A plant that runs its own palletizing and machine-tending cells, and pays for their repairs, needs a six-axis robot arm. It lifts filled cartons off a conveyor, stacks them on pallets placed all round it, and loads machines in between. The cells are tight, so it must also reach over backwards without turning its base. It stands on the floor and is driven from a separate cabinet. The air holds carton dust, and coolant splashes the wrist. Routine service has to be done with the arm bolted down.

The gripper needs two 6 bar air lines and at least ten 24 V signals, brought up to the elbow. This is a middle-priced machine. Its maker has a general machine shop, a paint shop and an assembly hall, and buys castings, forgings, mouldings, extrusions, sheet work, heat treatment and drive components from regional suppliers.

| Need | Target or limit |
|---|---|
| Volume | 400 a year |
| Payload | 35 kg, centred up to 200 mm ahead of the tool face and 100 mm off its axis |
| Reach to the wrist centre | 1,803 mm |
| Speeds, base to tool | at least 160, 160, 190, 300, 240 and 360 °/s |
| Turn about the base | a whole turn |
| Repeatability | ±0.1 mm |
| Mass of the arm | 260 kg at most |
| Wrist sealing | IP65 |
| Tool face | ISO 9409-1-80-6-M8 |
| Floor fixing | four M20 bolts on a 340 mm square |
| Supply | 400 V three-phase, 5 kW |
| Control failure | the three main axes are caught mechanically, at rated load, full reach and full speed |

The designer's answer:

## Two metres of lever

I put the tool face 160 mm ahead of the wrist centre, so the load sits 360 mm ahead and 100 mm aside. With links of 770, 215 and 800 mm, it hangs 0.77 + √(0.315² + 1.16²) = 1.97 m from the shoulder: 35 × 9.81 × 1.97 = 677 N·m. The arm's own weight brings this to an estimated 1,550 N·m. At the wrist the lever is 374 mm, which gives 128 N·m, or about 133 with the tilting head.

The other case is a runaway. At 185 °/s about the base the load alone carries ½ × 35 × (2.177 × 3.229)² = 865 J.

## A plain chain of six driven joints

| Choice | Alternative | Why it loses |
|---|---|---|
| J3 motor and reducer at the elbow | Parallel link, driven from the shoulder | It saves 18.25 kg × 9.81 × 0.77 = 138 N·m at J2, but a parallelogram gives under 180° of travel, and the forearm needs 250° to work low in front and over the back |
| J2 without a balancer | Spring strut | By estimate the drive just carries gravity alone, and a strut adds two pivots to maintain |
| J1 motor 120 mm beside the axis | Motor on the axis | It would block the harness, which rises through a 47 mm bore |
| J5 and J6 motors in the wrist housing | Motors behind the elbow, nested shafts | The shafts would fill J4's hollow; the wrist motors cost only about 25 N·m at the elbow |
| Swinging J1 stop | Fixed pin at the same 186 mm radius | With pads and roller it leaves only about ±163° |

The reach is 205 + 770 + √(215² + 800²) = 1,803 mm.

## What each joint needs and gets

| Joint | Gravity, N·m | Motor and train | Rated / peak, N·m | Speed, motor rpm |
|---|---|---|---|---|
| J1 | none | 3 kW, gears 26:94, hollow cycloidal 33.62:1 | 1,390 / 2,450 | 185 °/s, 3,750 |
| J2 | about 1,550 | 3 kW, cycloidal 145:1 | 1,600 / 4,000 | 180 °/s, 4,350 |
| J3 | about 640 | 2.4 kW, cycloidal 129:1 | 780 / 1,500 | 220 °/s, 4,730 |
| J4 | 133 | 1 kW, gears 42:66, strain wave 50:1 | 175 / 280 | 350 °/s, 4,580 |
| J5 | 133 | 600 W, belt 24:30, strain wave 80:1 | 143 / 280 | 275 °/s, 4,580 |
| J6 | 34 | 600 W, belt 24:30, mitres, strain wave 50:1 | 51 / 127 | 410 °/s, 4,270 |

The reducers of J1 to J3 bring their own main bearings. J1's sees an estimated 4,500 N·m of tilt at J2's peak, of 7,000 allowed. J4's reducer has none, so a crossed roller bearing carries the forearm: 51 kN × 0.1225 m / 2 = 3,100 N·m static, against about 1,200.

Screws carry the torque by friction. At J2, 11 × 55 kN × 0.15 × 0.068 m = 6.2 kN·m, over a peak of 4.0. Pilots centre the outputs of J1 to J4, and a diamond pin only clocks each one.

## Stopping after a whole turn

A lever on the base swings ±36°. A dog under the carriage pushes it over until a lug holds it, about 1° past ±180°. A bronze roller on its pin lets the pads slide along instead of wedging.

At J2 and J3, two polyurethane blocks stand on a lug of the upper arm and meet a cast post squarely, 1° past the range. By estimate a block takes 1,050 J at J2 and 380 J at J3, with about 90 and 55 kN. The load alone brings ½ × 35 × (1.97 × 3.14)² = 670 J and ½ × 35 × (1.2 × 3.84)² = 372 J, and the links add to that. At J2, elbow, forearm and head bring about ½ × 3.14² × (32 × 0.8² + 24 × 1.28² + 9 × 1.65²) = 416 J. J4 stops by a 12 mm pin in a groove.

## Iron behind the elbow, aluminium ahead

Mass beyond the elbow loads J2 and J3, so the castings from the elbow out are aluminium. The forearm tube, 135 mm across with a 7 mm wall, sees at most 1,500 N·m / 85.7 cm³ = 17.5 MPa along its plain length at J3's peak torque, and up to 6.8 kN·m / 85.7 cm³ = 79 MPa in a J3 hit. Its flange root has a 10 mm radius and a thicker hub.

Base, carriage and upper arm are ductile iron; the J2 stop alone is estimated to put 260 MPa into the arm behind its lug. That costs mass.

## What the shop makes

At 400 a year, sand patterns pay and die-casting tools do not.

| Pieces | Material | Process, and what it asks |
|---|---|---|
| Base, carriage, upper arm | ductile iron | sand-cast, milled, reducer pilots jig-ground; mostly 1.5° draft, 3 mm stock |
| Elbow and wrist housings, forearm tube, tilting body, junction box, wrist covers, shoulder cap | aluminium A356 | sand-cast, machined; both J5 seats in one set-up |
| Centre gear, J4 gear, two pinions | 42CrMo4 | turned, hobbed in tempered steel, then nitrided, so no quench moves the teeth |
| Cross shaft, pinion washers, lever pin and pivot | 42CrMo4 | turned |
| Cable tube, cable sleeve, tool flange | steel C45 | turned; seal tracks of tube and sleeve hardened and ground |
| Stop lever, J4 stop, stop dog | steel C45 | plasma-cut, laser-cut, sawn; then bored or drilled |
| J4 ring, nose ring, pulleys, discs, bearing spacer | aluminium 6061-T6 | turned |
| Trunnion; lever roller | aluminium 7075-T6; phosphor bronze | turned |
| Conduit bracket; junction lid, elbow cap | aluminium 6061-T6; 5052 | laser-cut flat |
| Reducer guard | aluminium 5052 | spun |
| Connector and motor plates; base floor, coupler rack | steel S235; galvanised sheet | laser-cut flat |
| Gaskets, neck grommet | NBR | cut from sheet |
| Battery board | FR4 | etched |

Bought: 400 V servo motors with brakes and absolute encoders, reducers, belts, mitre gears, bearings, seals, connectors and buffers.

## Leads past four joints

Power, encoder leads, two hoses and the user signals rise through J1. Those for the upper arm and beyond run in a 28.5 mm conduit round the shoulder, as a bare bundle through the upper arm, and in conduit again to a junction box behind the elbow. The wrist leads part there at four couplers and pass J4 through a 28 mm sleeve. No lead crosses J5 or J6. Connectors go through these bores ready-crimped, so no contact is pinned on the robot.

## Building it and keeping it running

The J1 reducer is hung in the carriage, and both are lowered onto the base. The J1 drive, J2 and the upper arm follow. Elbow and forearm are built aside and bolted on; harness, lid, connector plate and caps come last.

J1 to J4 and the tilting head have grease plugs; the J5 unit is greased for life. Slotted motor plates tension the belts by ±2 mm. The board for the encoder cells sits behind the connector plate, which comes out 250 mm on a service loop; cells and holder aren't in the model yet.

## Verdicts

| Target | Verdict |
|---|---|
| Payload | to be tested; by estimate J2 has only 3% left and J5 7%. Both moments must first be summed again from weighed parts; a joint over its rating needs a larger drive |
| Reach | met, 1,803 mm |
| Speeds | met unloaded, 185, 180, 220, 350, 275 and 410 °/s; not shown under load: lifting at full reach and 160 °/s, J2 takes 1,550 × 2.79 / 0.8 = 5.4 kW from a 3 kW motor; at 190 and 240 °/s, J3 takes 2.7 kW from 2.4 and J5 0.74 kW from 0.6; all three are to be checked on their torque curves |
| Whole turn | met as drawn, ±180°; to be checked again with the new J1 stop |
| Reaching backwards | met; with J2 90° back and J3 up 75° of its 165°, the wrist centre is 770 + 828 − 205 = 1,393 mm behind the axis |
| Repeatability | to be tested; no encoder sits on the outputs |
| Mass | missed: 60 + 113 + 59 + 32 + 24 + 9 = about 297 kg. Will the buyer take that? If not, base and carriage must be cast in aluminium, for their iron walls of 6.5 and 7 mm can't be thinned enough to lose 37 kg; weight, strength and stiffness are then to be worked out anew |
| IP65 | to be tested; cover gaskets are squeezed 20%, but J5's trunnion side has only its bearing's own seals, and needs a lip seal if they leak. Carton dust can enter the base at its floor and cable tube, which must be closed |
| Tool face, floor fixing | met: six M8 on 80 mm; four 22 mm holes on a 340 mm square |
| Gripper lines | met, two hoses and 12 contacts |
| Supply | 400 V met; J2's lift alone passes 5 kW, so the cabinet must store energy for such peaks; the mean is to be tested over a working cycle |
| Runaway, J2 and J3 | missed by estimate: 670 + 416 J pass the 1,050 of J2's block, and at J3 the links bring more than the 8 J that the load leaves. Steel crush tubes, renewed after a hit, must replace the blocks, sized for load, links, gravity, rotors and motor torque and tried in a press. Arm and elbow must stay clear of their neighbours over the longer stroke |
| Runaway, J1 | missed: pads of 35 cm³ take about 0.3 kJ at the J2 blocks' loading, against 865 J from the load alone. The dog needs crush tubes too, longer than the pads and sized with the arm's own energy. To keep the whole turn, a stop that slides on an arc round the neck must replace the lever: 97 mm long and pivoted 283 mm from the axis, it brings its pin at most arcsin(97 / 283) = 20° aside |
| Service while bolted down | met for routine work: grease plugs, belts and cell board are reached from outside |
| Cost | not costed; parts and hours must be priced at 400 a year before release |

The blows at J2 and J3 can't stay as they are: one root fillet of the upper arm may see 400 MPa in a full-speed hit, so it needs inspection afterwards. So do the bearings of J2 and J3, which take most of those 90 and 55 kN as radial load, and two more: a J2 hit puts 90 kN × 0.149 m = 13.4 kN·m on J1's, allowed 7, and a J3 hit puts most of 55 kN × 0.124 m = 6.8 kN·m on J4's, good for 3.1. That hit can also open the joint at the wrist's neck. The brief asks for a catch, not for bearings that run on unharmed, but their makers must confirm that they still hold the arm after it; fillet, forearm tube and neck are to be recalculated with the force of the crush tubes. The model below still has the old blocks, pads and lever and the full weight, and it can't be released before the stops of all three axes are changed and the weight is settled.

Still open: the J1 reducer's carrier screws are reached from below, so changing that reducer means lifting the robot, and the buyer, who pays for repairs, must say whether that will do. Tilting J5 turns J6, which the controller must make up. Thick places in the wrist housing may hold shrinkage voids, so first castings should be sectioned.

design.py (build123d, millimetres) builds the pieces and their assembly, and ends with product, the parts list, where each made piece names the folder of its shop programs. Its other words: bodies: what moves as one, the first standing still; joins: how the copies of a body hold; joints: a tree, each at 0 in the pose drawn; stops: copies that meet at the end of a range; couples: gears, screws, belts and cables; followers: pushed along until they touch; cables: drawn only; order: each copy with the way it comes from, and how far; show: about six seconds of the product at work; stands: false if it is held, hung or bolted down; mounted: what a wall, door or bench holds; pushed: stays until it is moved on; yearly: how many are made in a year; spec: the ratings, loads, sizes and flows of such a product; drives: what moves each axis; tools: tool points with their payload. Part 1 of 5:

FILE: design.py
"""Six-axis handling and palletizing arm: 35 kg at a reach of 1,803 mm."""

import math
from collections import namedtuple
from functools import cache

from build123d import *


# ---------------------------------------------------------------- Axes
SHOULDER_X, SHOULDER_Z = 205, 510
ARM_LENGTH, ELBOW_OFFSET, FOREARM_LENGTH, FLANGE_X = 770, 215, 800, 160
ARM_LEAN, FOREARM_RISE = 16.5, 32
J2_BACK, J2_FORWARD, J3_UP, J3_DOWN = 90, 160, 165, 85  # travel from upright and from square
J1_TURN, J4_TURN, J5_TILT, J6_TURN = 180, 170, 130, 360

# ---------------------------------------------------------------- Shop practice
STOCK, DRAFT, LEAD_IN = 3, 1.5, 0.5  # on castings: machining stock and draft; chamfer at seats
SLIP, RUN, PRESS, TIGHT = 0.04, 0.1, 0.04, 0.02  # on the diameter: pilots, running fits, press fits, seats of dowels and bearings
PITCH = {3: 0.5, 4: 0.7, 5: 0.8, 6: 1, 8: 1.25, 10: 1.5, 12: 1.75}
CLEARANCE = {3: 3.4, 4: 4.5, 5: 5.5, 6: 6.6, 8: 9, 10: 11, 12: 13.5}
HEAD = {3: 5.5, 4: 7, 5: 8.5, 6: 10, 8: 13, 10: 16, 12: 18}
HEX_KEY = {3: 2.5, 4: 3, 5: 4, 6: 5, 8: 6, 10: 8, 12: 10}
Key = namedtuple("Key", "w h seat hub")  # DIN 6885: section, depth in the shaft and in the hub
KEYS = {28: Key(8, 7, 4, 3.3), 19: Key(6, 6, 3.5, 2.8), 14: Key(5, 5, 3, 2.3), 12: Key(4, 4, 2.5, 1.8)}
Diamond = namedtuple("Diamond", "land head cone shank shank_l")  # DIN 6321 form C by the head's diameter: width of the lands, lengths of the head and its lead-in, the shank
DIAMONDS = {10: Diamond(2.5, 10, 4, 6, 9), 8: Diamond(1.6, 10, 4, 6, 9), 6: Diamond(1, 7, 3, 4, 6)}
Post = namedtuple("Post", "m across length stud")  # hexagon standoffs, male and female
RACK_POST, CLIP_POST = Post(4, 7, 50, 6), Post(8, 13, 80, 12)
GASKET, GASKET_SET = 1, 0.8  # as cut, and under its screws
FLOAT, SNUG = 0.5, 0.02  # behind the outer ring of a bearing that only steadies; on the diameter of outer rings that slide in, and of the pilots of motors and reducers
SEAL_LEAD = (5, 1.8)  # DIN 3760: length and rise of the cone that leads a shaft into its seal
ZERO_PIN, ZERO_MARK = 8, 4  # at its zero, a gauge pin passes across J1, J2 or J3, and a two-pin gauge bridges J4, J5 or J6

# ---------------------------------------------------------------- Servo motors, with the shaft along +z from the flange
Servo = namedtuple("Servo", "frame flange pcd screw pilot pilot_h collar collar_h shaft shaft_h key_l tip stator brake encoder cap power power_z encoder_aside power_way", defaults=(False, 0))  # power_way: an angled socket faces along +z or -z
LARGE_SERVO = Servo(150, 16, 165, 10, 130, 5, 35, 8, 28, 80, 56, 10, 160, 45, 36, 150, 23, -140, True)  # with the long shaft
ELBOW_SERVO = Servo(110, 12, 130, 8, 95, 4, 25, 6, 19, 55, 25, 6, 150, 45, 35, 96, 17, -120, power_way=1)
ROLL_SERVO = Servo(80, 10, 90, 6, 70, 3, 25, 5, 19, 35, 25, 6, 105, 40, 30, 76, 17, -127, power_way=-1)
WRIST_SERVO = Servo(60, 10, 70, 5, 50, 3, 17, 8, 14, 30, 18, 5, 100, 35, 25, 58, 0, 0)
Plug = namedtuple("Plug", "d reach tail")
PLUGS = {23: Plug(34, 68, 50), 17: Plug(22, 46, 0), 15: Plug(20, 25, 20), 12: Plug(18, 25, 20)}  # by their thread; one without a tail is straight
SOCKET_H, SOCKET_GAP, ANGLED_H, ANGLED_L = 10, 12, 42, 12

# ---------------------------------------------------------------- Reducers, with z = 0 on the case's mounting face and +z toward its screw heads
Bolts = namedtuple("Bolts", "pcd count m")
Reducer = namedtuple("Reducer", "flange flange_h pilot pilot_h case output output_z bolts dowel ratio")
J1_UNIT = Reducer(293, 26, 240, 20, Bolts(272, 12, 10), 206, 72, Bolts(172, 10, 12), 10, 33.62)
J2_UNIT = Reducer(238, 36, 194, 40, Bolts(218, 16, 10), 166, 49, Bolts(136, 12, 12), 10, 145)
J3_UNIT = Reducer(189, 18, 150, 32, Bolts(172, 12, 8), 124, 25, Bolts(100, 10, 10), 8, 129)
J4_UNIT = Reducer(131, 18, 104, 16, Bolts(120, 12, 5), 105, 41, Bolts(66, 8, 6), 6, 50)
J5_UNIT = Reducer(138, 10, 113, 20, Bolts(126, 12, 5), 80, -27, Bolts(40, 8, 8), 5, 80)
J6_UNIT = Reducer(107, 10, 68, 35, Bolts(96, 8, 4), 52, 39, Bolts(37, 8, 6), 5, 50)

# ---------------------------------------------------------------- Base
FOOT, FOOT_TOP, PAD, PAD_H, ANCHOR_SQUARE = 400, 20, 92, 6, 340
DOME_R, DOME_TOP, NECK_R, NECK_TOP, BASE_WALL = 187, 142, 126, 162, 6.5
TUNNEL_X, TUNNEL_STEP_X, TUNNEL_W, TUNNEL_TOP = -306, -232, 280, 168
PORT_W, PORT_H, PORT_Z, PORT_FRAME = 232, 114, 87, 14
CEILING_Z, FLOOR_T, FLOOR_PCD = 136, 1.52, 372
GUARD_D, GUARD_H, GUARD_T, GUARD_HOLE, GUARD_BEND, GUARD_PCD = 318, 73, 2.28, 214, 6, 234
TUBE_D, TUBE_BORE, TUBE_COLLAR, TUBE_TOP, TUBE_TRACK, J1_HOLLOW = 55, 47, 59.5, 356, 26, 58
PLATE_W, PLATE_H, PLATE_T = 274, 156, 4.76
Connector = namedtuple("Connector", "y length height modules")
POWER_SOCKET, SIGNAL_SOCKET = Connector(88, 110, 62, 6), Connector(22, 83, 46, 4)  # sizes 24B and 16B: screws 130 x 32 and 103 x 32
MODULE_W, MODULE_PITCH, MODULE_IN, MODULE_OUT = 33.4, 14.7, 18, 20  # their contact modules, which pass the cable tube
USER_SOCKET_AT, AIR_PORTS_AT, EARTH_AT = (-42, 119), [(-96, 130), (-96, 96)], (-22, 48)
BOARD_AT, BOARD_W, BOARD_H, BOARD_T, STANDOFF_H = (-70, 59), 80, 48, 1.6, 10
STANDOFF_HOLE, USER_SOCKET_D, AIR_PORT_D, SOCKET_FLANGE = 4.2, 20, 16, 5.5
BOARD_PLUG_X, BOARD_CORNER, CELL_Y, HOLDER_PEG = 35, 2, 9.5, (23.24, 6, 2.64)
LEVER_X, LEVER_Z, LEVER_L, LEVER_W, LEVER_T, LEVER_PIVOT, LEVER_SWING = -283, 172, 97, 48, 25.4, 30, 36
PIN_D, PIN_TOP, PIN_HEAD, ROLLER_BORE, ROLLER_D, PIVOT_SEAT, PIVOT_DEPTH = 25, 236, 3, 26, 32, 28, 28
CLIP_AT, CLIP_HEADING, CLIP_BORE, CLIP_BAND, CLIP_W, CLIP_REACH = (75, 195), 36, 32, 2.5, 20, 27  # the harness clip hangs on a post from the ceiling, at that radius and angle
FOLD_R, FOLD_X, FOLD_Y = 50, (-85, -140), 10  # the service loop between connector plate and clip: radius and x of its two turns, and y between them
LUG_ALONG, LUG_L, LUG_W, LUG_TOP = 94, 46, 38, 194  # beside the lever at each end of its swing
DRAIN_R, DRAIN_Z, BASE_EARTH_AT = 60, 152, (-40, 55)
J1_ZERO, ZERO_BOSS = (177, 55), 26  # radius and angle of a boss that is level with the lugs

# ---------------------------------------------------------------- Carriage
DECK_R, DECK_Z, DECK_TOP, CARRIAGE_WALL, J1_FACE_Z = 203, 240, 273, 7, 230
CASE_R, CASE_TOP, CASE_SIDE_Y = 140, 350, -137
J1_MOTOR_Z, J1_MOTOR_ANGLE, PLATFORM, PLATFORM_T = 389, 106, 154, 20
Gear = namedtuple("Gear", "module teeth width")
J1_PINION, J1_GEAR = Gear(2, 26, 28), Gear(2, 94, 24)
J1_CENTRES = J1_GEAR.module * (J1_PINION.teeth + J1_GEAR.teeth) / 2
J1_GEAR_Z, J1_INPUT_D, J1_INPUT_TOP, J1_GEAR_BOLTS, J1_BEARING_Z = 292, 96, 306, Bolts(82, 6, 6), 326
SHOULDER_R, SHOULDER_NEAR, SHOULDER_RIM, SHOULDER_FAR = 143, -65, -61, 50
EYE_R, EYE_ANGLES, EYE_BOSS, EYE_Y, EYE_TOP = 176, (145, 258), 32, -8, 662  # seats for M12 lifting eyes, two on the deck and one on the shoulder
MOTOR_WEB = 24  # under the J2 and J3 motors
PEDESTAL = [(95, DECK_TOP), (266, DECK_TOP), (294, 318), (294, 430), (95, 460)]
PEDESTAL_RIBS = (108, 160, 215, 268)
RIB_Y, RIB_T, RIB_FOOT_X, RIB_KNEE_X, RIB_ROOT_X = -83, 20, -156, -30, 20
RIB_EDGE = [(RIB_FOOT_X - 3, DECK_TOP), (RIB_FOOT_X, 400, 60), (-92, 507, 180), (100, 572), (100, DECK_TOP)]
WINDOW_X, WINDOW_W, WINDOW_TOP = -20, 76, 438
POST_AT, POST_D, POST_TOP, BRACKET_T, RISER_AT = (-155, -36), 44, 376, 12.7, (-203, -25)
DOG_X, DOG_L, DOG_W, DOG_H, DOG_SINK, DOG_SCREWS, DOG_PAD_W = 201, 70, 25.4, 31.75, 5, 22, 56
J1_BUFFER, J1_BUFFER_SCREWS, BUFFER_PLATE = (66, 24, 25), 54, 3  # length, height and thickness with its steel plate
CONDUIT_D, CONDUIT_R, CONDUIT_Z, CLAMP_ANGLES, CLAMP_FOOT = 28.5, 226, 268, (207, 270), 36
CONDUIT_HOLE = 32
# Two buffers stand back to back on a lug of the upper arm, and meet a cast post of the housing squarely
# Centre radius and y of the buffers; their width, height and length; angle of the lug on the arm, and of the buffers' faces from it; y of the tops of lug and post; radius of the gauge pin
Stop = namedtuple("Stop", "r y w h length angle face lug_top post_top zero_r")
J2_STOP = Stop(149, -86.5, 50, 41, 60, 14, 38, -65, -106, 156)
J3_STOP = Stop(124, -77, 44, 28, 36, 180, 30, -62, -90, 125)
OVERRUN = 1  # degrees from the end of the range to the stop
# Room for the upper arm while a J2 buffer gives: the corner of a notch in the deck, and the start and fall of a slope on the gear case
DECK_NOTCH, CASE_SLOPE = (143, -104), (-20, -106, 7)

# ---------------------------------------------------------------- Upper arm: x from J2 to J3, z to the rear
ARM_PARTING, ARM_WALL, HUB_DISH = -160, 6, 4
# x; half widths to the front and rear; y of the inner face; y of the front edge, ridge and rear edge; z of the ridge
ARM_ROWS = [
    (0, 146, 146, -110, -228, -228, -228, 88),
    (85, 143, 143, -110, -230, -244, -221, 70),
    (170, 124, 135, -110, -210, -240, -207, 50),
    (255, 103, 131, -110, -191, -228, -196, 29),
    (345, 85, 128, -110, -185, -217, -191, 6),
    (430, 75, 124, -108, -183, -209, -189, -16),
    (515, 73, 116, -100, -183, -203, -188, -33),
    (600, 78, 107, -95, -184, -199, -187, -42),
    (685, 90, 100, -94, -186, -194, -187, -48),
    (730, 94, 97, -94, -187, -190, -187, -49),
    (ARM_LENGTH, 96, 96, -94, -187, -187, -187, -50),
]
Hub = namedtuple("Hub", "x seat floor dish dish_r opening cap stop backing rib")  # behind the stop lug: y of the thickened wall; x and y of a rib's edge
SHOULDER_HUB = Hub(0, -114, -134, -224, 116, 168, 204, J2_STOP, -129, (158, -158))
ELBOW_HUB = Hub(ARM_LENGTH, -97, -113, -182, 76, 122, 148, J3_STOP, -110, (638, -130))
LUG_MARGIN, RIB_WALL = 32, 14
CAP_T, CAP_SINK, CAP_SCREWS, CAP_BOSS, CAP_BOSS_H = 4.76, 2, 4, 75, 26
Scoop = namedtuple("Scoop", "x z floor length r way")  # a pocket with a V floor; the conduit's gland sits in the flank on side `way`
SCOOPS, GLAND_RISE = [Scoop(167, -22, -188, 46, 30, 1), Scoop(640, 0, -162, 50, 27, -1)], 15
GLAND_COLLAR = 24  # the gland's sleeve, which steadies the conduit
ARM_PADS = [(250, -2, -230), (547, 2, -205)]  # x, z, y of the face

# ---------------------------------------------------------------- Elbow: x along the forearm from the foot of J3's perpendicular
ELBOW_R, ELBOW_NEAR, ELBOW_RIM, ELBOW_FAR, ELBOW_WALL = 116, -72, -59, 28, 9
BARREL_R, BARREL_REAR, BARREL_FRONT, BARREL_WEB, J4_FACE_X = 90, 45, 180, 18, 102
NECK = [(-82, -133), (52, -56), (158, -56), (109, -185), (0, -ELBOW_OFFSET)]
GUSSET, GUSSET_T = [(-104, -170), (-54, -54, 14), (52, -54), (0, -ELBOW_OFFSET)], 14
J4_PINION, J4_GEAR = Gear(1.5, 42, 17), Gear(1.5, 66, 15)
J4_CENTRES, J4_MOTOR_ANGLE = J4_GEAR.module * (J4_PINION.teeth + J4_GEAR.teeth) / 2, 42
J4_GEAR_X, J4_INPUT_D, J4_INPUT_X, J4_GEAR_BOLTS, J4_HOLLOW, SLEEVE_D = 67, 48, 57, Bolts(60, 4, 4), 38, 35
J4_RECESS = 4  # in the reducer's output, where the hub of the J4 ring centres it
SLEEVE_X, SLEEVE_BORE, SLEEVE_TRACK, SLEEVE_COLLAR = 41, 28, 22, 50
J4_SEAL_X, J4_BEARING_X, J4_OUTER_BOLTS, J4_INNER_BOLTS, J4_DRAIN = 134, 148, Bolts(148, 10, 5), Bolts(97, 10, 5), (127, -18)  # drain: x and angle
J4_STOP_R, J4_STOP_PIN, J4_STOP_T, J4_STOP_SECTOR, MARK_ANGLE = 73, 12, 9.53, (63, 82, 55), -45  # sector: radii and half sweep
BOX_L, BOX_WALL, BOX_FLOOR, LID_T = 120, 5, 7, 3.04
BOX_SECTION = [(29, -40), (29, 8), (18, 20), (18, 98), (-88, 98), (-88, 12), (-42, -40)]  # it swells under the J4 motor, to shut in the cable way
BOX_SCREWS = [(-26, 66), (4, 34), (-23, -26)]
BOX_PORTS, BOX_LEADS, LEAD_HOLE = [(-26, 66), (-8, 26), (-54, 32)], [(-6, -13), (-45, -13)], 28
LEAD_HOLES = [(5, 7), (-6, 4)]  # in a lead grommet: place and diameter, for power and encoder
# The conduit leaves a slanted face of the box forward, and runs out along a trough in the barrel, so that the upper arm passes over it at full J3
BOX_CONDUIT, BOX_SLANT, NOTCH_Y, BOX_COLLAR = (-14, -63, 39), 40, -42, 20
TROUGH_AT, TROUGH_SLANT, TROUGH_W = (-55, 6), 28, 34  # y and z of its floor at the barrel's rear face; under the conduit
# The wrist's four couplers face the lid, in a plate on two posts
Coupler = namedtuple("Coupler", "y w t socket plug")  # its place; the socket's section; lengths of socket and plug
COUPLER_KINDS, COUPLER_Z, COUPLER_NOSE = [Coupler(-1, 20, 12, 24, 20), Coupler(-23, 17, 9, 17, 14)], (38, 66), 9  # power and signal; J5 and J6
RACK_OUTLINE, RACK_T, RACK_POSTS = [(-34, 16, 3), (9, 16, 3), (9, 80, 3), (-4, 82, 3), (-6, 89, 3), (-34, 89, 3)], 1.52, [(-14, 84), (-14, 21)]
RING_D, RING_REAR, RING_FRONT, RING_RECESS = 192, 182, 211, 4

# ---------------------------------------------------------------- Forearm and wrist: x from the wrist centre
FOREARM_D, FOREARM_WALL, FOREARM_FLANGE, FOREARM_FLANGE_T, FOREARM_BOLTS = 135, 7, 186, 10, Bolts(172, 8, 6)
FOREARM_PILOT = FOREARM_FLANGE - 0.12  # the flange's rim, in the J4 ring
FOREARM_HUB, FOREARM_ROOT_R, FOREARM_HUB_L = 141, 10, 50  # the flange rounds into a hub just inside its screw heads, and the hub tapers into the tube
NECK_X, NECK_SPIGOT, NECK_BORE, NECK_WEB, NECK_BOLTS = -300, 84, 66, 12, Bolts(102, 8, 6)
SPIGOT_H, BUNG_D, BUNG_T, BUNG_SET = 3, 76, 5, 4  # the neck grommet, as cut and as squeezed
BUNG_LEADS = {("J5", 0): (15, 5.5), ("J6", 1): (5, 4), ("J5", 1): (-5, 4), ("J6", 0): (-15, 5.5)}  # z on the split of the grommet, and diameter
HOUSING_R, HOUSING_REAR, HOUSING_SIDE, HOUSING_WALL, FORK_GAP, CHEEK_R = 66, -224, 106, 7, 72, 80
FORK_ROOT = [(-92, 0, 12), (-155, -90), (140, -90), (140, 90), (-155, 90)]  # clears the nose at full tilt
COVER_H, COVER_WALL, COVER_FLANGE, BULGE_H, END_CAP_D = 43, 4.5, 7, 18, 62
BELT_PITCH, BELT_W, BELT_BACK, MOTOR_TEETH, DRIVEN_TEETH = 5, 12, 1.7, 24, 30  # HTD 5M
J5_MOTOR_X, J6_MOTOR_X = -157.4, -232.4  # for belts of 450 and 600
PULLEY_Y, PULLEY_L, PULLEY_FACE, PULLEY_GROOVE, DISC_D, DISC_T = 114, 23, 14, 3.2, 44, 4
MOTOR_PLATE_T, MOTOR_WINDOW, J5_FACE_Y = 4.76, 68, 90
TILT_R, TILT_SIDE, NOSE_R, NOSE_X, NOSE_RING_D, NOSE_RING_L = 72, 67, 65, 85, 114, 53
TRUNNION_SPIGOT, TRUNNION_Y, TRUNNION_BOLTS, J5_BEARING_Y = 56, -40, Bolts(68, 6, 5), -84
MITRE, MITRE_BACK, MITRE_BORE = Gear(2, 20, 10), 37, 12
FLANGE_D, FLANGE_T, FLANGE_RECESS, FLANGE_BOLTS = 100, 20, 50, Bolts(80, 6, 8)  # ISO 9409-1-80-6-M8

Ring = namedtuple("Ring", "bore d w")  # bearings and lip seals
J1_BEARING, J4_BEARING, J5_BEARING, SHAFT_BEARING = Ring(65, 85, 10), Ring(80, 165, 22), Ring(80, 100, 10), Ring(17, 35, 10)
INPUT_BEARING = Ring(45, 58, 7)  # behind the J4 gear
THIN_BALL, INPUT_BALL = 5, 3.5  # in the bearings of J1 and J5, and in the input bearing
J1_SEAL, J4_SEAL, SLEEVE_SEAL, J6_SEAL = Ring(TUBE_D, 72, 8), Ring(J4_UNIT.output, 135, 12), Ring(SLEEVE_D, 47, 7), Ring(65, 80, 8)
SHAFT_SEAL = Ring(SHAFT_BEARING.bore, 40, 7)  # it keeps the mitre gears' grease from the J6 belt


# ================================================================ Work planes, outlines and standard features
def up(z, x=0, y=0):
    return Plane((x, y, z), x_dir=(1, 0, 0), z_dir=(0, 0, 1))


def down(z, x=0, y=0):
    return Plane((x, y, z), x_dir=(1, 0, 0), z_dir=(0, 0, -1))


def near(y, x=0, z=0):
    return Plane((x, y, z), x_dir=(1, 0, 0), z_dir=(0, -1, 0))


def far(y, x=0, z=0):
    return Plane((x, y, z), x_dir=(1, 0, 0), z_dir=(0, 1, 0))


def front(x, y=0, z=0):
    return Plane((x, y, z), x_dir=(0, 1, 0), z_dir=(1, 0, 0))


def rear(x, y=0, z=0):
    return Plane((x, y, z), x_dir=(0, -1, 0), z_dir=(-1, 0, 0))


def radial(at, r, degrees, z=0):
    """The plane that touches a cylinder about the normal of `at`."""
    return Plane(at.from_local_coords((*polar(r, degrees), z)), x_dir=at.z_dir, z_dir=at.x_dir.rotate(Axis((0, 0, 0), at.z_dir), degrees))


def swung(at, degrees):
    return Plane(at.origin, x_dir=at.x_dir.rotate(Axis((0, 0, 0), at.z_dir), degrees), z_dir=at.z_dir)


def polar(r, degrees):
    return r * math.cos(math.radians(degrees)), r * math.sin(math.radians(degrees))


def circle_of(pcd, count, start=0):
    return [polar(pcd / 2, start + 360 * k / count) for k in range(count)]


def case_points(bolts):
    return circle_of(bolts.pcd, bolts.count, 180 / bolts.count)


def output_points(bolts):
    """An output's bolt circle less its first place, which the dowel takes."""
    return circle_of(bolts.pcd, bolts.count)[1:]


def dowel_point(bolts):
    return [(bolts.pcd / 2, 0)]


def corners_of(w, h, x=0, y=0):
    return [(x + i * w / 2, y + j * h / 2) for i, j in ((1, 1), (-1, 1), (-1, -1), (1, -1))]


def box_of(w, h, r, x=0, y=0):
    return [(*p, r) for p in corners_of(w, h, x, y)]


def drawn_in(height, angle=DRAFT):
    return abs(height) * math.tan(math.radians(angle))


def inset(points, by):
    """The corners of an anticlockwise outline, each side moved inward."""
    moved = []
    for a, p, b in zip(points[-1:] + points[:-1], points, points[1:] + points[:1]):
        u, v = (Vector(p[:2]) - Vector(a[:2])).normalized(), (Vector(b[:2]) - Vector(p[:2])).normalized()
        shift = Vector(-u.Y - v.Y, u.X + v.X) * (by / (1 + u.dot(v)))
        moved.append((p[0] + shift.X, p[1] + shift.Y, *(max(r - by * math.copysign(1, u.cross(v).Z), 2) for r in p[2:])))
    return moved


def path_of(points):
    """A closed outline as (x, y, signed radius of the arc that ends there). A corner's third number rounds it, or chamfers it if negative."""
    path = []
    for a, p, b in zip(points[-1:] + points[:-1], points, points[1:] + points[:1]):
        corner, size = Vector(p[:2]), p[2] if len(p) > 2 else 0
        u, v = (Vector(a[:2]) - corner).normalized(), (Vector(b[:2]) - corner).normalized()
        back = size / math.tan(math.radians(u.get_angle(v)) / 2) if size > 0 else -size
        path.append((*tuple(corner + u * back)[:2], 0))
        if size:
            path.append((*tuple(corner + v * back)[:2], math.copysign(max(size, 0), v.cross(u).Z)))
    return path


def outline(points):
    path = path_of(points)
    runs = [(a[:2], b[:2], b[2]) for a, b in zip(path, path[1:] + path[:1]) if math.dist(a[:2], b[:2]) > 1e-6]
    with BuildLine():
        edges = [RadiusArc(a, b, -r, mode=Mode.PRIVATE) if r else Line(a, b, mode=Mode.PRIVATE) for a, b, r in runs]
    return Face(Wire([e.edge() for e in edges]))


def stepped(start, outside, inside=(), edge=LEAD_IN):
    """The section of a round piece from (diameter, z where it ends) outside and inside, with its edges chamfered."""
    def side(steps):
        starts = [start] + [z for _, z in steps[:-1]]
        return [p for (d, z), z0 in zip(steps, starts) for p in ((d / 2, z0), (d / 2, z))]

    points = side(outside) + side(inside or [(0, outside[-1][1])])[::-1]
    section = []
    for a, p, b in zip(points[-1:] + points[:-1], points, points[1:] + points[:1]):
        convex = (p[0] - a[0]) * (b[1] - p[1]) > (p[1] - a[1]) * (b[0] - p[0])
        section.append((*p, -edge) if convex and p[0] and edge and min(math.dist(a, p), math.dist(p, b)) > 2.4 * edge else p)
    return section


def turned(section, at=Plane.XY, mode=Mode.ADD):
    """Revolves a section of (radius, z) about the plane's normal."""
    return revolve(Plane(at.origin, x_dir=at.x_dir, z_dir=-at.y_dir) * outline(section), Axis(at.origin, at.z_dir), mode=mode)


def prism(points, at, height, mode=Mode.ADD):
    return extrude(at * outline(points), height, dir=at.z_dir, mode=mode)


def tapered(points, at, height, edge=0, angle=DRAFT, mode=Mode.ADD):
    """A drafted prism, with its top edge rounded."""
    with BuildPart() as body:
        loft([at * outline(points), at.offset(height) * outline(inset(points, drawn_in(height, angle)))], ruled=True)
        if edge:
            fillet(body.faces().sort_by(Axis(at.origin, at.z_dir))[-1].edges(), edge)
    return add(body.part, mode=mode)


def boss(at, d, height, edge=0, mode=Mode.ADD):
    return turned([(0, 0), (d / 2, 0), (d / 2 - drawn_in(height), height, edge), (0, height)], at, mode)


def blend(radius):
    """Rounds the corners where the last feature meets the part."""
    fillet(edges(Select.NEW), radius)


Holes = namedtuple("Holes", "at points d depth kind pitch mouth", defaults=(0, None))  # mouth: a counterbore (d, depth), or a countersink (d, 0)
Seat = namedtuple("Seat", "at steps cored", defaults=(0,))  # steps: (d, depth), or (d, depth, FIT) for H7; cored: the opening as cast
Facing = namedtuple("Facing", "at x0 x1 y0 y1")
Mouth = namedtuple("Mouth", "at d")  # the lead-in of a bore that is cut from its other end
Groove = namedtuple("Groove", "at length width depth")  # along x, with round ends beyond its length
FIT, CLEAR, DRILL_POINT = True, 9, 0.3  # machining reaches CLEAR above a face; a drill's point is 0.3 d long


def drilled(at, points, d, depth, mouth=None):
    return Holes(at, points, d, depth, "drill", 0, mouth)


def tapped(at, points, m, depth, pitch=0, mouth=None):
    return Holes(at, points, m, depth, "tap", pitch or PITCH[m], mouth)


def reamed(at, points, d, depth):
    return Holes(at, points, d, depth, "ream")


def dowel_seat(at, points, d, depth):
    return reamed(at, points, d - TIGHT, depth)


def diamond_seat(at, unit):
    """For the shank of the diamond pin, DIN 6321, that clocks a reducer's output."""
    pin = DIAMONDS[unit.dowel]
    return dowel_seat(at, dowel_point(unit.bolts), pin.shank, pin.shank_l + 1)


def drain(at, depth):
    """For a taper plug DIN 906 M10 x 1, which needs no spot face."""
    return tapped(at, [(0, 0)], 10, depth, 1)


def zero_mark(at):
    return reamed(at, [(0, 0)], ZERO_MARK, ZERO_MARK)


def stop_post(stop, foot, start, end):
    """A drafted arc, whose flanks lie on those two angles where the buffers meet them."""
    height, spread = foot.origin.Y - stop.post_top, drawn_in(foot.origin.Y - stop.y)
    inner, outer = stop.r - stop.w / 2 - spread, stop.r + stop.w / 2 + spread
    with BuildPart() as post:
        turned([(inner, 0), (outer, 0), (outer - drawn_in(height), height, 3), (inner + drawn_in(height), height, 3)], foot)
        tapered(inset([(0, 0), polar(2 * outer, start), polar(2 * outer, end)], -spread), foot, height + 1, mode=Mode.INTERSECT)
    return add(post.part)


def pilot_hole(holes):
    """Diameter and full depth of the drilled hole."""
    if holes.kind == "tap":
        return round(holes.d - holes.pitch + 0.001, 1), holes.depth + 2 * holes.pitch
    return (round(holes.d - (0.2 if holes.d <= 13 else 0.5), 1), holes.depth + 0.5) if holes.kind == "ream" else (holes.d, holes.depth)


def hole_section(holes):
    if holes.kind == "spot face":
        return stepped(-holes.mouth[1], [(holes.mouth[0], STOCK)], edge=0)
    (d, depth), r = pilot_hole(holes), holes.d / 2
    wall = [(r, -holes.depth), (d / 2, -holes.depth), (d / 2, -depth)] if d < holes.d else [(r, -depth)]
    if holes.mouth:
        wide, deep = holes.mouth[0] / 2, holes.mouth[1]
        mouth = [(wide, STOCK), (wide, -deep), (r, -deep if deep else r - wide)]
    else:
        mouth = [(r, STOCK)]
    return [(0, STOCK), *mouth, *wall, (0, -depth - DRILL_POINT * d)]


def seat_section(seat):
    section, top = [(0, CLEAR)], CLEAR
    for d, depth, *fit in seat.steps:
        section += [(d / 2, top, -LEAD_IN) if fit else (d / 2, top), (d / 2, -depth)]
        top = -depth
    return section + [(0, top)]


def machine(features):
    """Cuts faces, seats and holes out of the part."""
    for feature in features.values():
        if isinstance(feature, Facing):
            at, x0, x1, y0, y1 = feature
            prism(corners_of(x1 - x0, y1 - y0, (x0 + x1) / 2, (y0 + y1) / 2), at, 2 * CLEAR, Mode.SUBTRACT)
        elif isinstance(feature, Seat):
            turned(seat_section(feature), feature.at, Mode.SUBTRACT)
        elif isinstance(feature, Groove):
            with BuildSketch(feature.at.offset(-feature.depth)) as groove:
                SlotCenterToCenter(feature.length, feature.width)
            extrude(groove.sketch, feature.depth + CLEAR, mode=Mode.SUBTRACT)
        elif isinstance(feature, Mouth):
            turned([(0, 1), (feature.d / 2 + LEAD_IN + 1, 1), (feature.d / 2 - 1, -LEAD_IN - 1), (0, -LEAD_IN - 1)], feature.at, Mode.SUBTRACT)
        else:
            hole = turned(hole_section(feature), mode=Mode.PRIVATE)
            add([place * hole for place in places(feature)], mode=Mode.SUBTRACT)


def places(holes, height=0):
    """Where the screws or pins of a pattern stand, that far above its face."""
    return [holes.at.location * Pos(x, y, height) for x, y in holes.points]


def keyway(shaft, z0, z1):
    key = KEYS[shaft]
    prism(corners_of(shaft / 2 + key.hub, key.w, (shaft / 2 + key.hub) / 2), up(z0), z1 - z0, Mode.SUBTRACT)


def keyseat(shaft, z, length):
    """A key's seat on the +x side of a shaft along z."""
    with BuildSketch(front(shaft / 2 - KEYS[shaft].seat, 0, z)) as slot:
        SlotOverall(length, KEYS[shaft].w, rotation=90)
    extrude(slot.sketch, shaft, mode=Mode.SUBTRACT)


BACKLASH = 0.04  # of the module, off each tooth


def flank(gear, teeth):
    """Radius and half angle of an involute tooth of 20 degrees, from root to tip."""
    pitch_r, involute = gear.module * teeth / 2, lambda a: math.tan(a) - a
    base_r, root_r, tip_r = pitch_r * math.cos(math.radians(20)), pitch_r - 1.25 * gear.module, pitch_r + gear.module
    half = (math.pi / 2 - BACKLASH) / teeth + involute(math.radians(20))
    return [(r, math.degrees(half - involute(math.acos(min(base_r / r, 1))))) for r in (root_r + (tip_r - root_r) * k / 5 for k in range(6))]


def toothed(side, teeth):
    with BuildSketch() as sketch:
        with BuildLine():
            for k in range(teeth):
                middle, following = 360 * k / teeth, 360 * (k + 1) / teeth
                rise, fall = ([polar(r, middle + way * half) for r, half in side] for way in (-1, 1))
                Spline(rise)
                Line(rise[-1], fall[-1])
                Spline(fall[::-1])
                Line(fall[0], polar(side[0][0], following - side[0][1]))
        make_face()
    return sketch.sketch


def tip_d(gear):
    return gear.module * (gear.teeth + 2)


def cut_teeth(gear, z):
    with BuildSketch(up(z)) as gaps:
        Circle(tip_d(gear))
        add(toothed(flank(gear, gear.teeth), gear.teeth), mode=Mode.SUBTRACT)
    extrude(gaps.sketch, gear.width, mode=Mode.SUBTRACT)


ARM = Pos(SHOULDER_X, 0, SHOULDER_Z) * Rot(0, -90 - ARM_LEAN, 0)
J3 = Pos((ARM * Pos(ARM_LENGTH, 0, 0)).position) * Rot(0, -FOREARM_RISE, 0)
ELBOW = J3 * Pos(0, 0, ELBOW_OFFSET)
WRIST = ELBOW * Pos(FOREARM_LENGTH, 0, 0)


# ================================================================ Base
J1_SEAT_Z = J1_FACE_Z - J1_UNIT.output_z
PORT = rear(TUNNEL_X, 0, PORT_Z)
PLATE_SCREWS = [(x, y) for x in (-128, -45, 45, 128) for y in (-68, 68)]
BASE_FIXTURE = {"Fixture holes": drilled(up(FOOT_TOP), corners_of(180, FOOT - 28) + [(FOOT / 2 - 14, y) for y in (-90, 90)], 8, FOOT_TOP + 2 * STOCK)}
BASE_UNDERSIDE = {
    "Front feet": Facing(down(0), FOOT / 2 - PAD, FOOT / 2, -FOOT / 2, FOOT / 2),
    "Rear feet": Facing(down(0), -FOOT / 2, PAD - FOOT / 2, -FOOT / 2, FOOT / 2),
    "Screw seat": Seat(down(CEILING_Z), [(J1_UNIT.bolts.pcd + 28, 0)], TUBE_D - 7),
    "Floor screws": tapped(down(PAD_H), circle_of(FLOOR_PCD, 4), 4, 10),
    "Floor dowels": reamed(down(0), [(side * (ANCHOR_SQUARE / 2 - 42), side * ANCHOR_SQUARE / 2) for side in (-1, 1)], 12, FOOT_TOP + 2),
    "Earth screw": tapped(down(CEILING_Z), [BASE_EARTH_AT], 5, 12),
    "Clip post": tapped(down(CEILING_Z), [polar(CLIP_AT[0], -CLIP_AT[1])], CLIP_POST.m, CLIP_POST.stud + 2),
}
BASE_TOP = {
    "Reducer seat": Seat(up(NECK_TOP), [(2 * NECK_R + 8, 0), (J1_UNIT.output, NECK_TOP - J1_SEAT_Z, FIT), (TUBE_D, NECK_TOP - CEILING_Z + STOCK + 1, FIT)], TUBE_D - 7),
    "Lever seat": Seat(up(LEVER_Z, LEVER_X), [(LEVER_W + 12, 0), (PIVOT_SEAT, PIVOT_DEPTH + 1, FIT)]),
    "Carrier screws": drilled(up(J1_SEAT_Z), output_points(J1_UNIT.bolts), CLEARANCE[12], J1_SEAT_Z - CEILING_Z + STOCK + 1),
    "Carrier dowel": diamond_seat(up(J1_SEAT_Z), J1_UNIT),
    "Guard screws": tapped(up(NECK_TOP), circle_of(GUARD_PCD, 4, 45), 5, 11),
    "Drain": drilled(up(J1_SEAT_Z), [(0, DRAIN_R)], 8, J1_SEAT_Z - DRAIN_Z + 3),
    "Zero hole": reamed(up(LUG_TOP), [polar(*J1_ZERO)], ZERO_PIN, 16),
    "Anchor holes": drilled(up(FOOT_TOP), corners_of(ANCHOR_SQUARE, ANCHOR_SQUARE), 22, FOOT_TOP + 0.5, (40, 2)),  # for M20
}
BASE_REAR = {
    "Port face": Facing(PORT, -TUNNEL_W / 2 - 4, TUNNEL_W / 2 + 4, -PORT_Z, TUNNEL_TOP - PORT_Z + 10),
    "Plate screws": tapped(PORT, PLATE_SCREWS, 5, 10),
}
# J1's old grease leaves under the reducer, on the far side of the neck
BASE_DRAIN = {"Drain way": drilled(far(NECK_R, 0, DRAIN_Z), [(0, 0)], 7, NECK_R - DRAIN_R - 1), "Drain port": drain(far(NECK_R, 0, DRAIN_Z), 11)}
LUG_FOOT = DOME_TOP - 8
LUGS = [swung(up(LUG_FOOT, LEVER_X), side * LEVER_SWING).shift_origin(swung(up(LUG_FOOT, LEVER_X), side * LEVER_SWING).from_local_coords((LUG_ALONG, side * ((LEVER_W + LUG_W) / 2 - drawn_in(LEVER_Z - LUG_FOOT))))) for side in (-1, 1)]


@cache
def base_outside():
    back = TUNNEL_X - 2.5 - drawn_in(TUNNEL_TOP, 1.1)
    with BuildPart() as part:
        tapered(box_of(FOOT, FOOT, 14), up(PAD_H), FOOT_TOP - PAD_H, 3)
        for x, y in corners_of(FOOT - PAD - 2, FOOT - PAD - 2):
            tapered(box_of(PAD - 4, PAD - 4, 12, x, y), down(PAD_H + 1), PAD_H + 1 + STOCK, angle=3)
            blend(2)
        turned([(0, PAD_H), (DOME_R + 6, PAD_H), (DOME_R + 5.5, FOOT_TOP - 1), (DOME_R + 0.5, FOOT_TOP + 5), (DOME_R - 1, 72, 170), (148, DOME_TOP, 10),
                (NECK_R + 0.6, DOME_TOP, 5), (NECK_R, NECK_TOP + STOCK), (0, NECK_TOP + STOCK)])
        # Connector tunnel, with the stop lever's boss and lugs
        tapered(box_of(TUNNEL_STEP_X - back, TUNNEL_W + 4, 8, (TUNNEL_STEP_X + back) / 2), up(PAD_H), TUNNEL_TOP - PAD_H, 3, 1.1)
        tapered(box_of(200, TUNNEL_W, 8, TUNNEL_STEP_X + 80), up(PAD_H), DOME_TOP - 3 - PAD_H, 5, 1.1)
        blend(5)
        boss(up(TUNNEL_TOP - 6, LEVER_X), LEVER_W - 6, LEVER_Z + STOCK - TUNNEL_TOP + 6)
        for lug in LUGS:
            tapered(box_of(LUG_L, LUG_W, 6), lug, LUG_TOP - LUG_FOOT, 3)
            blend(3)
        boss(up(PAD_H, *polar(*J1_ZERO)), ZERO_BOSS + 4, LUG_TOP - PAD_H, 2)
    return part.part


@cache
def base_room():
    # The hollow of dome and tunnel, with its ways out
    roof, floor, frame = CEILING_Z - STOCK, PAD_H + BASE_WALL, TUNNEL_X + PORT_FRAME
    inner_w, step = TUNNEL_W - 2 * BASE_WALL - 4, TUNNEL_STEP_X - BASE_WALL - 3
    with BuildPart() as part:
        turned([(0, -30), (DOME_R - BASE_WALL - 3, -30), (DOME_R - BASE_WALL, PAD_H), (DOME_R - BASE_WALL - 1, 70, 162), (143, roof, 8),
                (TUBE_D / 2 - STOCK, roof), (TUBE_D / 2 - STOCK - 0.5, NECK_TOP + STOCK), (TUBE_D / 2 - STOCK - 2, NECK_TOP + 35), (0, NECK_TOP + 35)])
        prism([(frame, floor, 5), (-90, floor), (-90, roof - 3), (step, roof - 3, 5), (step, TUNNEL_TOP - BASE_WALL, 5), (frame, TUNNEL_TOP - BASE_WALL, 5)], near(inner_w / 2), inner_w)
        prism(box_of(PORT_W, PORT_H, 12), PORT.offset(-PORT_FRAME - 5), PORT_FRAME + 45)
        boss(down(TUNNEL_TOP - 2, LEVER_X), LEVER_W, PIVOT_DEPTH + 3, mode=Mode.SUBTRACT)  # round the pivot's seat
    return part.part


def make_base():
    with BuildPart() as part:
        add(base_outside())
        add(base_room(), mode=Mode.SUBTRACT)
        machine(BASE_FIXTURE | BASE_UNDERSIDE | BASE_TOP | BASE_REAR | BASE_DRAIN)
    return part.part


# ================================================================ Carriage
J2_CASE, J2_MOTOR = near(SHOULDER_NEAR, SHOULDER_X, SHOULDER_Z), far(SHOULDER_FAR, SHOULDER_X, SHOULDER_Z)
J1_MOTOR_AT = polar(J1_CENTRES, J1_MOTOR_ANGLE)
J1_MOTOR = up(J1_MOTOR_Z, *J1_MOTOR_AT)
BRACKET_SCREWS = [(0, -10), (0, 10)]
GREASE_PORT = (10, 12, 1, (18, 2))  # M10 x 1 with a spot face
CASE_PLAN = [(-CASE_R + 2, CASE_SIDE_Y, 22), (36, CASE_SIDE_Y, 8), (60, -40), (-CASE_R + 2, -40, 10)]
CARRIAGE_FIXTURE = {"Fixture holes": tapped(up(DECK_TOP), [polar(172, a) for a in (36, 165, 240, 305)], 8, CARRIAGE_WALL + 6)}
DECK_EYES = [polar(EYE_R, a) for a in EYE_ANGLES]
EYE_SEATS = [up(DECK_TOP - 2, *p) for p in DECK_EYES] + [up(EYE_TOP, SHOULDER_X, EYE_Y)]
CARRIAGE_EYE_FACES = {f"Eye seat {k + 1}": Seat(seat, [(EYE_BOSS, 0)]) for k, seat in enumerate(EYE_SEATS)}
CARRIAGE_EYES = {f"Eye {k + 1}": tapped(seat, [(0, 0)], 12, 27) for k, seat in enumerate(EYE_SEATS)}
J2_ZERO = polar(J2_STOP.zero_r, 90 + J2_STOP.angle)
J2_POST = (90 + J2_BACK + J2_STOP.angle + J2_STOP.face + OVERRUN, 450 - J2_FORWARD + J2_STOP.angle - J2_STOP.face - OVERRUN)
CARRIAGE_UNDERSIDE = {
    "Reducer seat": Seat(down(J1_FACE_Z), [(J1_UNIT.flange + 16, 0), (J1_UNIT.pilot, J1_UNIT.pilot_h + 2, FIT)], J1_UNIT.pilot - 2 * STOCK),
    "Bearing seat": Seat(down(J1_BEARING_Z), [(112, 0), (J1_BEARING.d + SNUG, J1_BEARING.w + FLOAT, FIT), (J1_SEAL.d + 5, J1_BEARING.w + 2), (J1_SEAL.d, J1_BEARING.w + 2 + J1_SEAL.w, FIT)], 62),
    "Dog seat": Facing(down(DECK_Z), DOG_X - DOG_L / 2 - 2, DOG_X + DOG_L / 2 + 2, -DOG_PAD_W / 2 - 10, DOG_PAD_W / 2 + 10),
    "Dog groove": Groove(down(DECK_Z, DOG_X), DOG_L, DOG_W + RUN, DOG_SINK),
    "Case screws": tapped(down(J1_FACE_Z), case_points(J1_UNIT.case), 10, 22),
    "Dog screws": tapped(down(DECK_Z + DOG_SINK, DOG_X), [(-DOG_SCREWS / 2, 0), (DOG_SCREWS / 2, 0)], 10, 22),
    "Zero hole": reamed(down(DECK_Z + 10), [polar(J1_ZERO[0], -J1_ZERO[1])], ZERO_PIN, DECK_TOP - DECK_Z - 8),
}
CARRIAGE_TOP = {
    "Motor seat": Seat(J1_MOTOR, [(212, 0), (LARGE_SERVO.pilot, LARGE_SERVO.pilot_h + 1, FIT)], 66),
    "Bracket seat": Seat(up(POST_TOP, *POST_AT), [(POST_D + 4, 0)]),
    "Bracket screws": tapped(up(POST_TOP, *POST_AT), BRACKET_SCREWS, 6, 15),
    "Motor screws": tapped(J1_MOTOR, circle_of(LARGE_SERVO.pcd, 4, 45), 10, PLATFORM_T + 3),
    "Grease ports": tapped(up(CASE_TOP), [(-95, -10), (72, 70)], *GREASE_PORT),
    "Clamp screws": tapped(up(DECK_TOP), [polar(CONDUIT_R - CLAMP_FOOT, a) for a in CLAMP_ANGLES], 6, CARRIAGE_WALL + 5),
}
CARRIAGE_NEAR = {
    "Reducer seat": Seat(J2_CASE, [(J2_UNIT.flange + 6, 0), (J2_UNIT.pilot, 34, FIT)], J2_UNIT.pilot - 2 * STOCK),
    "Motor pilot": Seat(near(SHOULDER_FAR - MOTOR_WEB, SHOULDER_X, SHOULDER_Z), [(LARGE_SERVO.pilot, MOTOR_WEB + STOCK + 1)], LARGE_SERVO.pilot - 2 * STOCK),
    "Case screws": tapped(J2_CASE, case_points(J2_UNIT.case), 10, 23),
    "Zero hole": reamed(near(SHOULDER_RIM + 1, SHOULDER_X, SHOULDER_Z), [J2_ZERO], ZERO_PIN, 22),
}
CARRIAGE_FAR = {
    "Motor seat": Seat(J2_MOTOR, [(212, 0)], LARGE_SERVO.pilot),
    "Motor lead-in": Mouth(J2_MOTOR, LARGE_SERVO.pilot),
    "Motor screws": tapped(J2_MOTOR, circle_of(LARGE_SERVO.pcd, 4, 45), 10, 17),
    "Grease ports": tapped(J2_MOTOR.offset(-4), [(0, -122), (0, 122)], *GREASE_PORT),
}


def case_slope(wall=0):
    x, y, fall = CASE_SLOPE
    with BuildPart() as part:
        tapered(corners_of(160, 60, -70, wall - 30), Plane((x, y, CASE_TOP - wall), x_dir=(1, 0, 0), z_dir=(0, 0, 1)).rotated((0, -fall, 0)), 25, angle=-15)
    return part.part


def deck_notch(wall=0):
    x, y = DECK_NOTCH
    return [(x - wall, y + wall, 12 + wall), (x - wall, y - 60), (x + 60, y - 60), (x + 60, y + wall)]

@cache
def carriage_outside():
    wall, side = CARRIAGE_WALL, SHOULDER_FAR - 4
    width = side - SHOULDER_NEAR - 3
    face = [(RIB_FOOT_X - 20, RIB_Y - RIB_T / 2), (RIB_KNEE_X, RIB_Y - RIB_T / 2), (RIB_ROOT_X, SHOULDER_RIM), (102, SHOULDER_RIM + 2)]
    rib = face + [(x - 4, y + RIB_T) for x, y in face[::-1]]
    with BuildPart() as web:
        tapered(rib, up(DECK_TOP), 310, angle=1.05)
        prism(RIB_EDGE, near(0), 150, Mode.INTERSECT)
        prism(box_of(WINDOW_W, WINDOW_TOP - CASE_TOP + 60, WINDOW_W / 2 - 2, WINDOW_X, (WINDOW_TOP + CASE_TOP) / 2 - 30), near(0), 150, Mode.SUBTRACT)
    with BuildPart() as pedestal:
        prism(PEDESTAL, near(side - 1), width - 1)
        for left, right in zip(PEDESTAL_RIBS, PEDESTAL_RIBS[1:]):
            prism(box_of(right - left - wall, 170, 6, (left + right) / 2, DECK_TOP + wall + 85), near(side - wall - 1), width, Mode.SUBTRACT)
    with BuildPart() as part:
        # Deck with its skirt, the reducer's flange and the nose for the stop dog
        turned([(0, J1_FACE_Z - STOCK), (J1_UNIT.flange / 2, J1_FACE_Z - STOCK), (J1_UNIT.flange / 2 + 1, DECK_TOP - wall - 1, 6), (DECK_R - wall - 2, DECK_TOP - wall - 1, 5),
                (DECK_R - wall, DECK_Z), (DECK_R - 1, DECK_Z, 2), (DECK_R, DECK_TOP), (0, DECK_TOP)])
        with BuildPart():
            tapered(deck_notch(wall + 1), up(DECK_Z), DECK_TOP - DECK_Z - 1, angle=-DRAFT)
            boss(down(DECK_TOP), 2 * DECK_R - 6, DECK_TOP - DECK_Z, mode=Mode.INTERSECT)
        tapered(deck_notch(), up(DECK_Z - 1), DECK_TOP - DECK_Z + 2, mode=Mode.SUBTRACT)
        loft([up(DECK_Z + 1) * outline(corners_of(72, width - 4, 196, side - width / 2 - 0.5)), up(DECK_TOP) * outline(corners_of(110, width - 1, 211, side - width / 2 - 0.5))])
        tapered(box_of(DOG_L - 2, DOG_PAD_W, 5, DOG_X), down(DECK_Z + 2), 2 + STOCK, angle=3)
        for p in DECK_EYES:
            boss(down(DECK_TOP - 2, *p), EYE_BOSS - 4, DECK_TOP - DECK_Z - 10, 3)
        boss(down(DECK_TOP - 2, *polar(*J1_ZERO)), ZERO_BOSS - 4, DECK_TOP - DECK_Z - 12, 2)
        # Gear case with the J1 motor's platform
        turned([(0, DECK_TOP), (CASE_R + 7, DECK_TOP), (CASE_R + 2, DECK_TOP + 6, 6), (CASE_R, CASE_TOP, 10), (0, CASE_TOP)])
        tapered(CASE_PLAN, up(DECK_TOP), CASE_TOP - DECK_TOP - 1, 4)
        boss(up(CASE_TOP - 2), J1_SEAL.d + 2, 5, 1)
        blend(1.5)
        tapered(box_of(34, POST_D - 2, 4, POST_AT[0] + 17, POST_AT[1]), up(DECK_TOP), CASE_TOP - DECK_TOP - 12)
        boss(up(DECK_TOP, *POST_AT), POST_D + 2, POST_TOP + STOCK - DECK_TOP)
        turned([(0, DECK_TOP), (49, DECK_TOP), (47, CASE_TOP + 6, 10), (62, J1_MOTOR_Z - PLATFORM_T + 2), (0, J1_MOTOR_Z - PLATFORM_T + 2)], up(0, *J1_MOTOR_AT))
        blend(5)
        tapered(box_of(PLATFORM, PLATFORM, 12), J1_MOTOR.offset(-PLATFORM_T), PLATFORM_T + STOCK)
        blend(5)
        # Shoulder on its ribbed pedestal, and the web that braces it
        add(web.part)
        blend(5)
        add(case_slope(), mode=Mode.SUBTRACT)
        add(pedestal.part)
        depth = side - SHOULDER_NEAR
        rim, seat = SHOULDER_NEAR - SHOULDER_RIM, J2_UNIT.flange / 2 + 1
        turned([(0, STOCK), (seat, STOCK), (seat + 1, rim, 2), (SHOULDER_R, rim, 3), (SHOULDER_R, -depth, 10), (104, -depth, 3), (102, -depth - 4 - STOCK), (0, -depth - 4 - STOCK)], J2_CASE)
        # The stop post, the ear for the gauge pin and the boss of a lifting eye
        foot = near(SHOULDER_RIM + 24, SHOULDER_X, SHOULDER_Z)
        stop_post(J2_STOP, foot, *J2_POST)
        tapered(box_of(44, ZERO_BOSS - 2, 10, J2_STOP.zero_r - 10), swung(foot.offset(3), 90 + J2_STOP.angle), 20, 2)
        boss(up(SHOULDER_Z + SHOULDER_R - 6, SHOULDER_X, EYE_Y), EYE_BOSS - 1, EYE_TOP + STOCK - SHOULDER_Z - SHOULDER_R + 6)
        blend(3)
    return part.part


@cache
def gear_room():
    # The J1 gear cavity, with its ways out
    bore, floor, roof = J1_UNIT.pilot / 2 - STOCK, J1_FACE_Z + J1_UNIT.pilot_h, CASE_TOP - CARRIAGE_WALL - 2
    with BuildPart() as part:
        turned([(0, J1_FACE_Z - 40), (bore - 3, J1_FACE_Z - 40), (bore, J1_FACE_Z - STOCK), (bore, floor), (CASE_R - CARRIAGE_WALL - 8, floor + 1, 6), (CASE_R - CARRIAGE_WALL, floor + 18, 8), (CASE_R - CARRIAGE_WALL, roof, 6),
                (54, roof, 4), (53, J1_BEARING_Z - STOCK), (31, J1_BEARING_Z - STOCK), (31, CASE_TOP + STOCK), (29, CASE_TOP + 30), (0, CASE_TOP + 30)])
        prism(inset(CASE_PLAN, CARRIAGE_WALL + 2)[:2] + [(30, -64), (-CASE_R + 12, -64, 4)], up(DECK_TOP + 2), roof - DECK_TOP - 3)
        turned([(0, DECK_TOP + 1), (38, DECK_TOP + 1, 5), (36, J1_MOTOR_Z + STOCK), (33, J1_MOTOR_Z + 35), (0, J1_MOTOR_Z + 35)], up(0, *J1_MOTOR_AT))
        add(case_slope(CARRIAGE_WALL + 1), mode=Mode.SUBTRACT)
    return part.part


@cache
def shoulder_room():
    # The J2 gear cavity, with its ways out
    bore, pilot, depth = J2_UNIT.pilot / 2 - STOCK, LARGE_SERVO.pilot / 2 - STOCK, SHOULDER_FAR - SHOULDER_NEAR
    with BuildPart() as part:
        turned([(0, 20), (bore, 20), (bore, -32), (SHOULDER_R - CARRIAGE_WALL, -32, 6), (SHOULDER_R - CARRIAGE_WALL, 14 - depth, 6), (100, 14 - depth, 4), (96, MOTOR_WEB - depth), (pilot, MOTOR_WEB - depth), (pilot, -20 - depth), (0, -20 - depth)], J2_CASE)
        boss(down(EYE_TOP, SHOULDER_X, EYE_Y), EYE_BOSS - 4, 38, 4, Mode.SUBTRACT)  # keeps the eye's hole blind
    return part.part


def make_carriage():
    with BuildPart() as part:
        add(carriage_outside())
        add([gear_room(), shoulder_room()], mode=Mode.SUBTRACT)
        for features in (CARRIAGE_FIXTURE, CARRIAGE_EYE_FACES, CARRIAGE_EYES, CARRIAGE_UNDERSIDE, CARRIAGE_TOP, CARRIAGE_NEAR, CARRIAGE_FAR):
            machine(features)
    return part.part


# ================================================================ Upper arm
def buffer_seats(hub):
    """The drafted flanks of a hub's stop lug."""
    stop, seats = hub.stop, []
    for side in (-1, 1):
        face = swung(near(stop.y, hub.x), stop.angle + side * stop.face)
        outward = face.y_dir * side - face.z_dir * drawn_in(1)
        seats.append(Plane(face.from_local_coords((stop.r, -side * (stop.length + BUFFER_PLATE))), x_dir=face.x_dir, z_dir=outward))
    return seats


def lug_outline(stop, height):
    """The foot of a stop lug, that far under its buffers' axes."""
    back, (c, s) = stop.length + BUFFER_PLATE, polar(1, stop.face)
    inner, outer = (stop.r - stop.w / 2 - back * s) / c, stop.r + stop.w / 2 + 5
    half = [(u * c + v * s, u * s - v * c) for u, v in ((inner, back), (outer, back), (outer, back + 14))]
    return [(*p, 4) for p in inset([(x, -y) for x, y in half] + half[::-1], -drawn_in(height))]


def buffer_screws(stop):
    return [(side * (stop.w / 2 - 9), 0) for side in (-1, 1)]


def hub_features(hub, unit):
    """What is machined on a hub first, on its inner side and on its outer side."""
    seat, floor, cap, stop = far(hub.seat, hub.x), near(hub.floor, hub.x), near(hub.dish + CAP_SINK, hub.x), hub.stop
    m, relief = unit.bolts.m, unit.bolts.pcd - 40
    # The old grease leaves through the carrier and these ports, which also hold the casting on the mill
    ports = {"drain ports": tapped(floor.offset(-HUB_DISH), [(0, side * (relief / 2 - 14)) for side in (-1, 1)], 10, hub.seat - hub.floor, 1)}
    inner = {"carrier seat": Seat(seat.offset(5), [(unit.output + 20, 0), (unit.output, 5, FIT)], relief),
             "carrier dowel": diamond_seat(seat, unit),
             "zero hole": reamed(far(stop.lug_top, hub.x), [polar(stop.zero_r, -stop.angle)], ZERO_PIN, 6),
             **{f"buffer screws {k + 1}": tapped(at, buffer_screws(stop), 5, 11) for k, at in enumerate(buffer_seats(hub))}}
    outer = {"cap seat": Seat(cap, [(hub.cap + 1, 0)], hub.opening - 2),
             "screw seat": Seat(floor, [(unit.bolts.pcd + HEAD[m] + 4, 0)], relief),
             "carrier screws": drilled(floor, output_points(unit.bolts), CLEARANCE[m], hub.seat - hub.floor + 2),
             "cap screws": tapped(cap, circle_of(hub.cap - 13, CAP_SCREWS, 45), 4, 9)}
    return ports, inner, outer


def gland_seat(scoop):
    return Plane((scoop.x + scoop.way * GLAND_RISE, scoop.floor - GLAND_RISE, scoop.z), x_dir=(0, 0, 1), z_dir=(-scoop.way, -1, 0))


SHOULDER_PORTS, SHOULDER_INNER, SHOULDER_OUTER = hub_features(SHOULDER_HUB, J2_UNIT)
ELBOW_PORTS, ELBOW_INNER, ELBOW_OUTER = hub_features(ELBOW_HUB, J3_UNIT)
ARM_EARTH = swung(near(SHOULDER_HUB.floor), 180 / J2_UNIT.bolts.count)
SHOULDER_OUTER["earth screw"] = tapped(ARM_EARTH, [(J2_UNIT.bolts.pcd / 2, 0)], 5, 12)
GATE_X = 1.5 - ARM_ROWS[0][1]
ARM_GATE = {"Gate land": Facing(rear(GATE_X, ARM_PARTING), -40, 40, -40, 40)}  # where the gate is sawn off
ARM_PAD_HOLES = {f"Pad {k + 1}": tapped(near(y, x, z), [(0, -17), (0, 17)], 6, 20) for k, (x, z, y) in enumerate(ARM_PADS)}
ARM_GLAND_HOLES = {f"Gland {k + 1}": drilled(gland_seat(scoop), [(0, 0)], CONDUIT_HOLE, ARM_WALL + 2) for k, scoop in enumerate(SCOOPS)}


def arm_section(row, wall):
    """A section in y and z: flat inner face, drafted flanks, and a roof with a ridge."""
    _, ahead, behind, inner, front_y, ridge_y, rear_y, ridge_z = row
    lean, edge, corner = 0.18 * (inner - ARM_PARTING), 13 - wall, 15 - wall
    ahead, behind = ahead - wall, behind - wall
    return [(inner - wall, lean - ahead, edge), (inner - wall, behind - lean, edge), (ARM_PARTING, behind), (rear_y + wall, behind - 4, corner),
            (ridge_y + wall, ridge_z), (front_y + wall, 4 - ahead, corner), (ARM_PARTING, -ahead)]


def arm_body(wall):
    with BuildPart() as part:
        loft([front(row[0]) * outline(arm_section(row, wall)) for row in ARM_ROWS])
        for row, way in ((ARM_ROWS[0], -1), (ARM_ROWS[-1], 1)):
            corners = arm_section(row, wall)[1:4]
            half = [(corners[0][0], 0), *corners, (corners[-1][0], 0)]
            revolve(front(row[0]) * outline(half), Axis((row[0], 0, 0), (0, way, 0)), 180)
    return part.part


def scoop_body(scoop, wall=0):
    x, z, floor, length, r, _ = scoop
    r, bottom, reach = r + wall + 1, floor + wall * math.sqrt(2), 70
    with BuildPart() as part:
        tapered(box_of(length + scoop.r + 2 * (r - scoop.r), 2 * r, r - 1), far(bottom - reach, x, z), reach + 1)
        prism([(x, bottom, 4 + wall), (x - reach, bottom - reach), (x + reach, bottom - reach)], up(z - reach), 2 * reach, Mode.INTERSECT)
    return part.part


@cache
def arm_outside():
    with BuildPart() as part:
        add(arm_body(0))
        for hub, unit in ((SHOULDER_HUB, J2_UNIT), (ELBOW_HUB, J3_UNIT)):
            turned([(0, 0), (hub.dish_r, 0, 6), (hub.dish_r + 22, 40), (0, 40)], near(hub.dish, hub.x), Mode.SUBTRACT)
            boss(far(hub.seat - 2, hub.x), unit.output + 16, 7 + STOCK)
            boss(near(hub.seat + 5 + STOCK, hub.x), unit.bolts.pcd - 38, 7 + STOCK, 3, Mode.SUBTRACT)
            tapered(lug_outline(hub.stop, hub.stop.y - hub.seat), swung(far(hub.seat, hub.x), -hub.stop.angle), hub.stop.lug_top - hub.seat, 2)
            blend(3)
        for x, z, y in ARM_PADS:
            tapered(box_of(30, 62, 10, x, z), near(y + 19), 19, 2, 5)
        add([scoop_body(scoop) for scoop in SCOOPS], mode=Mode.SUBTRACT)
    return part.part
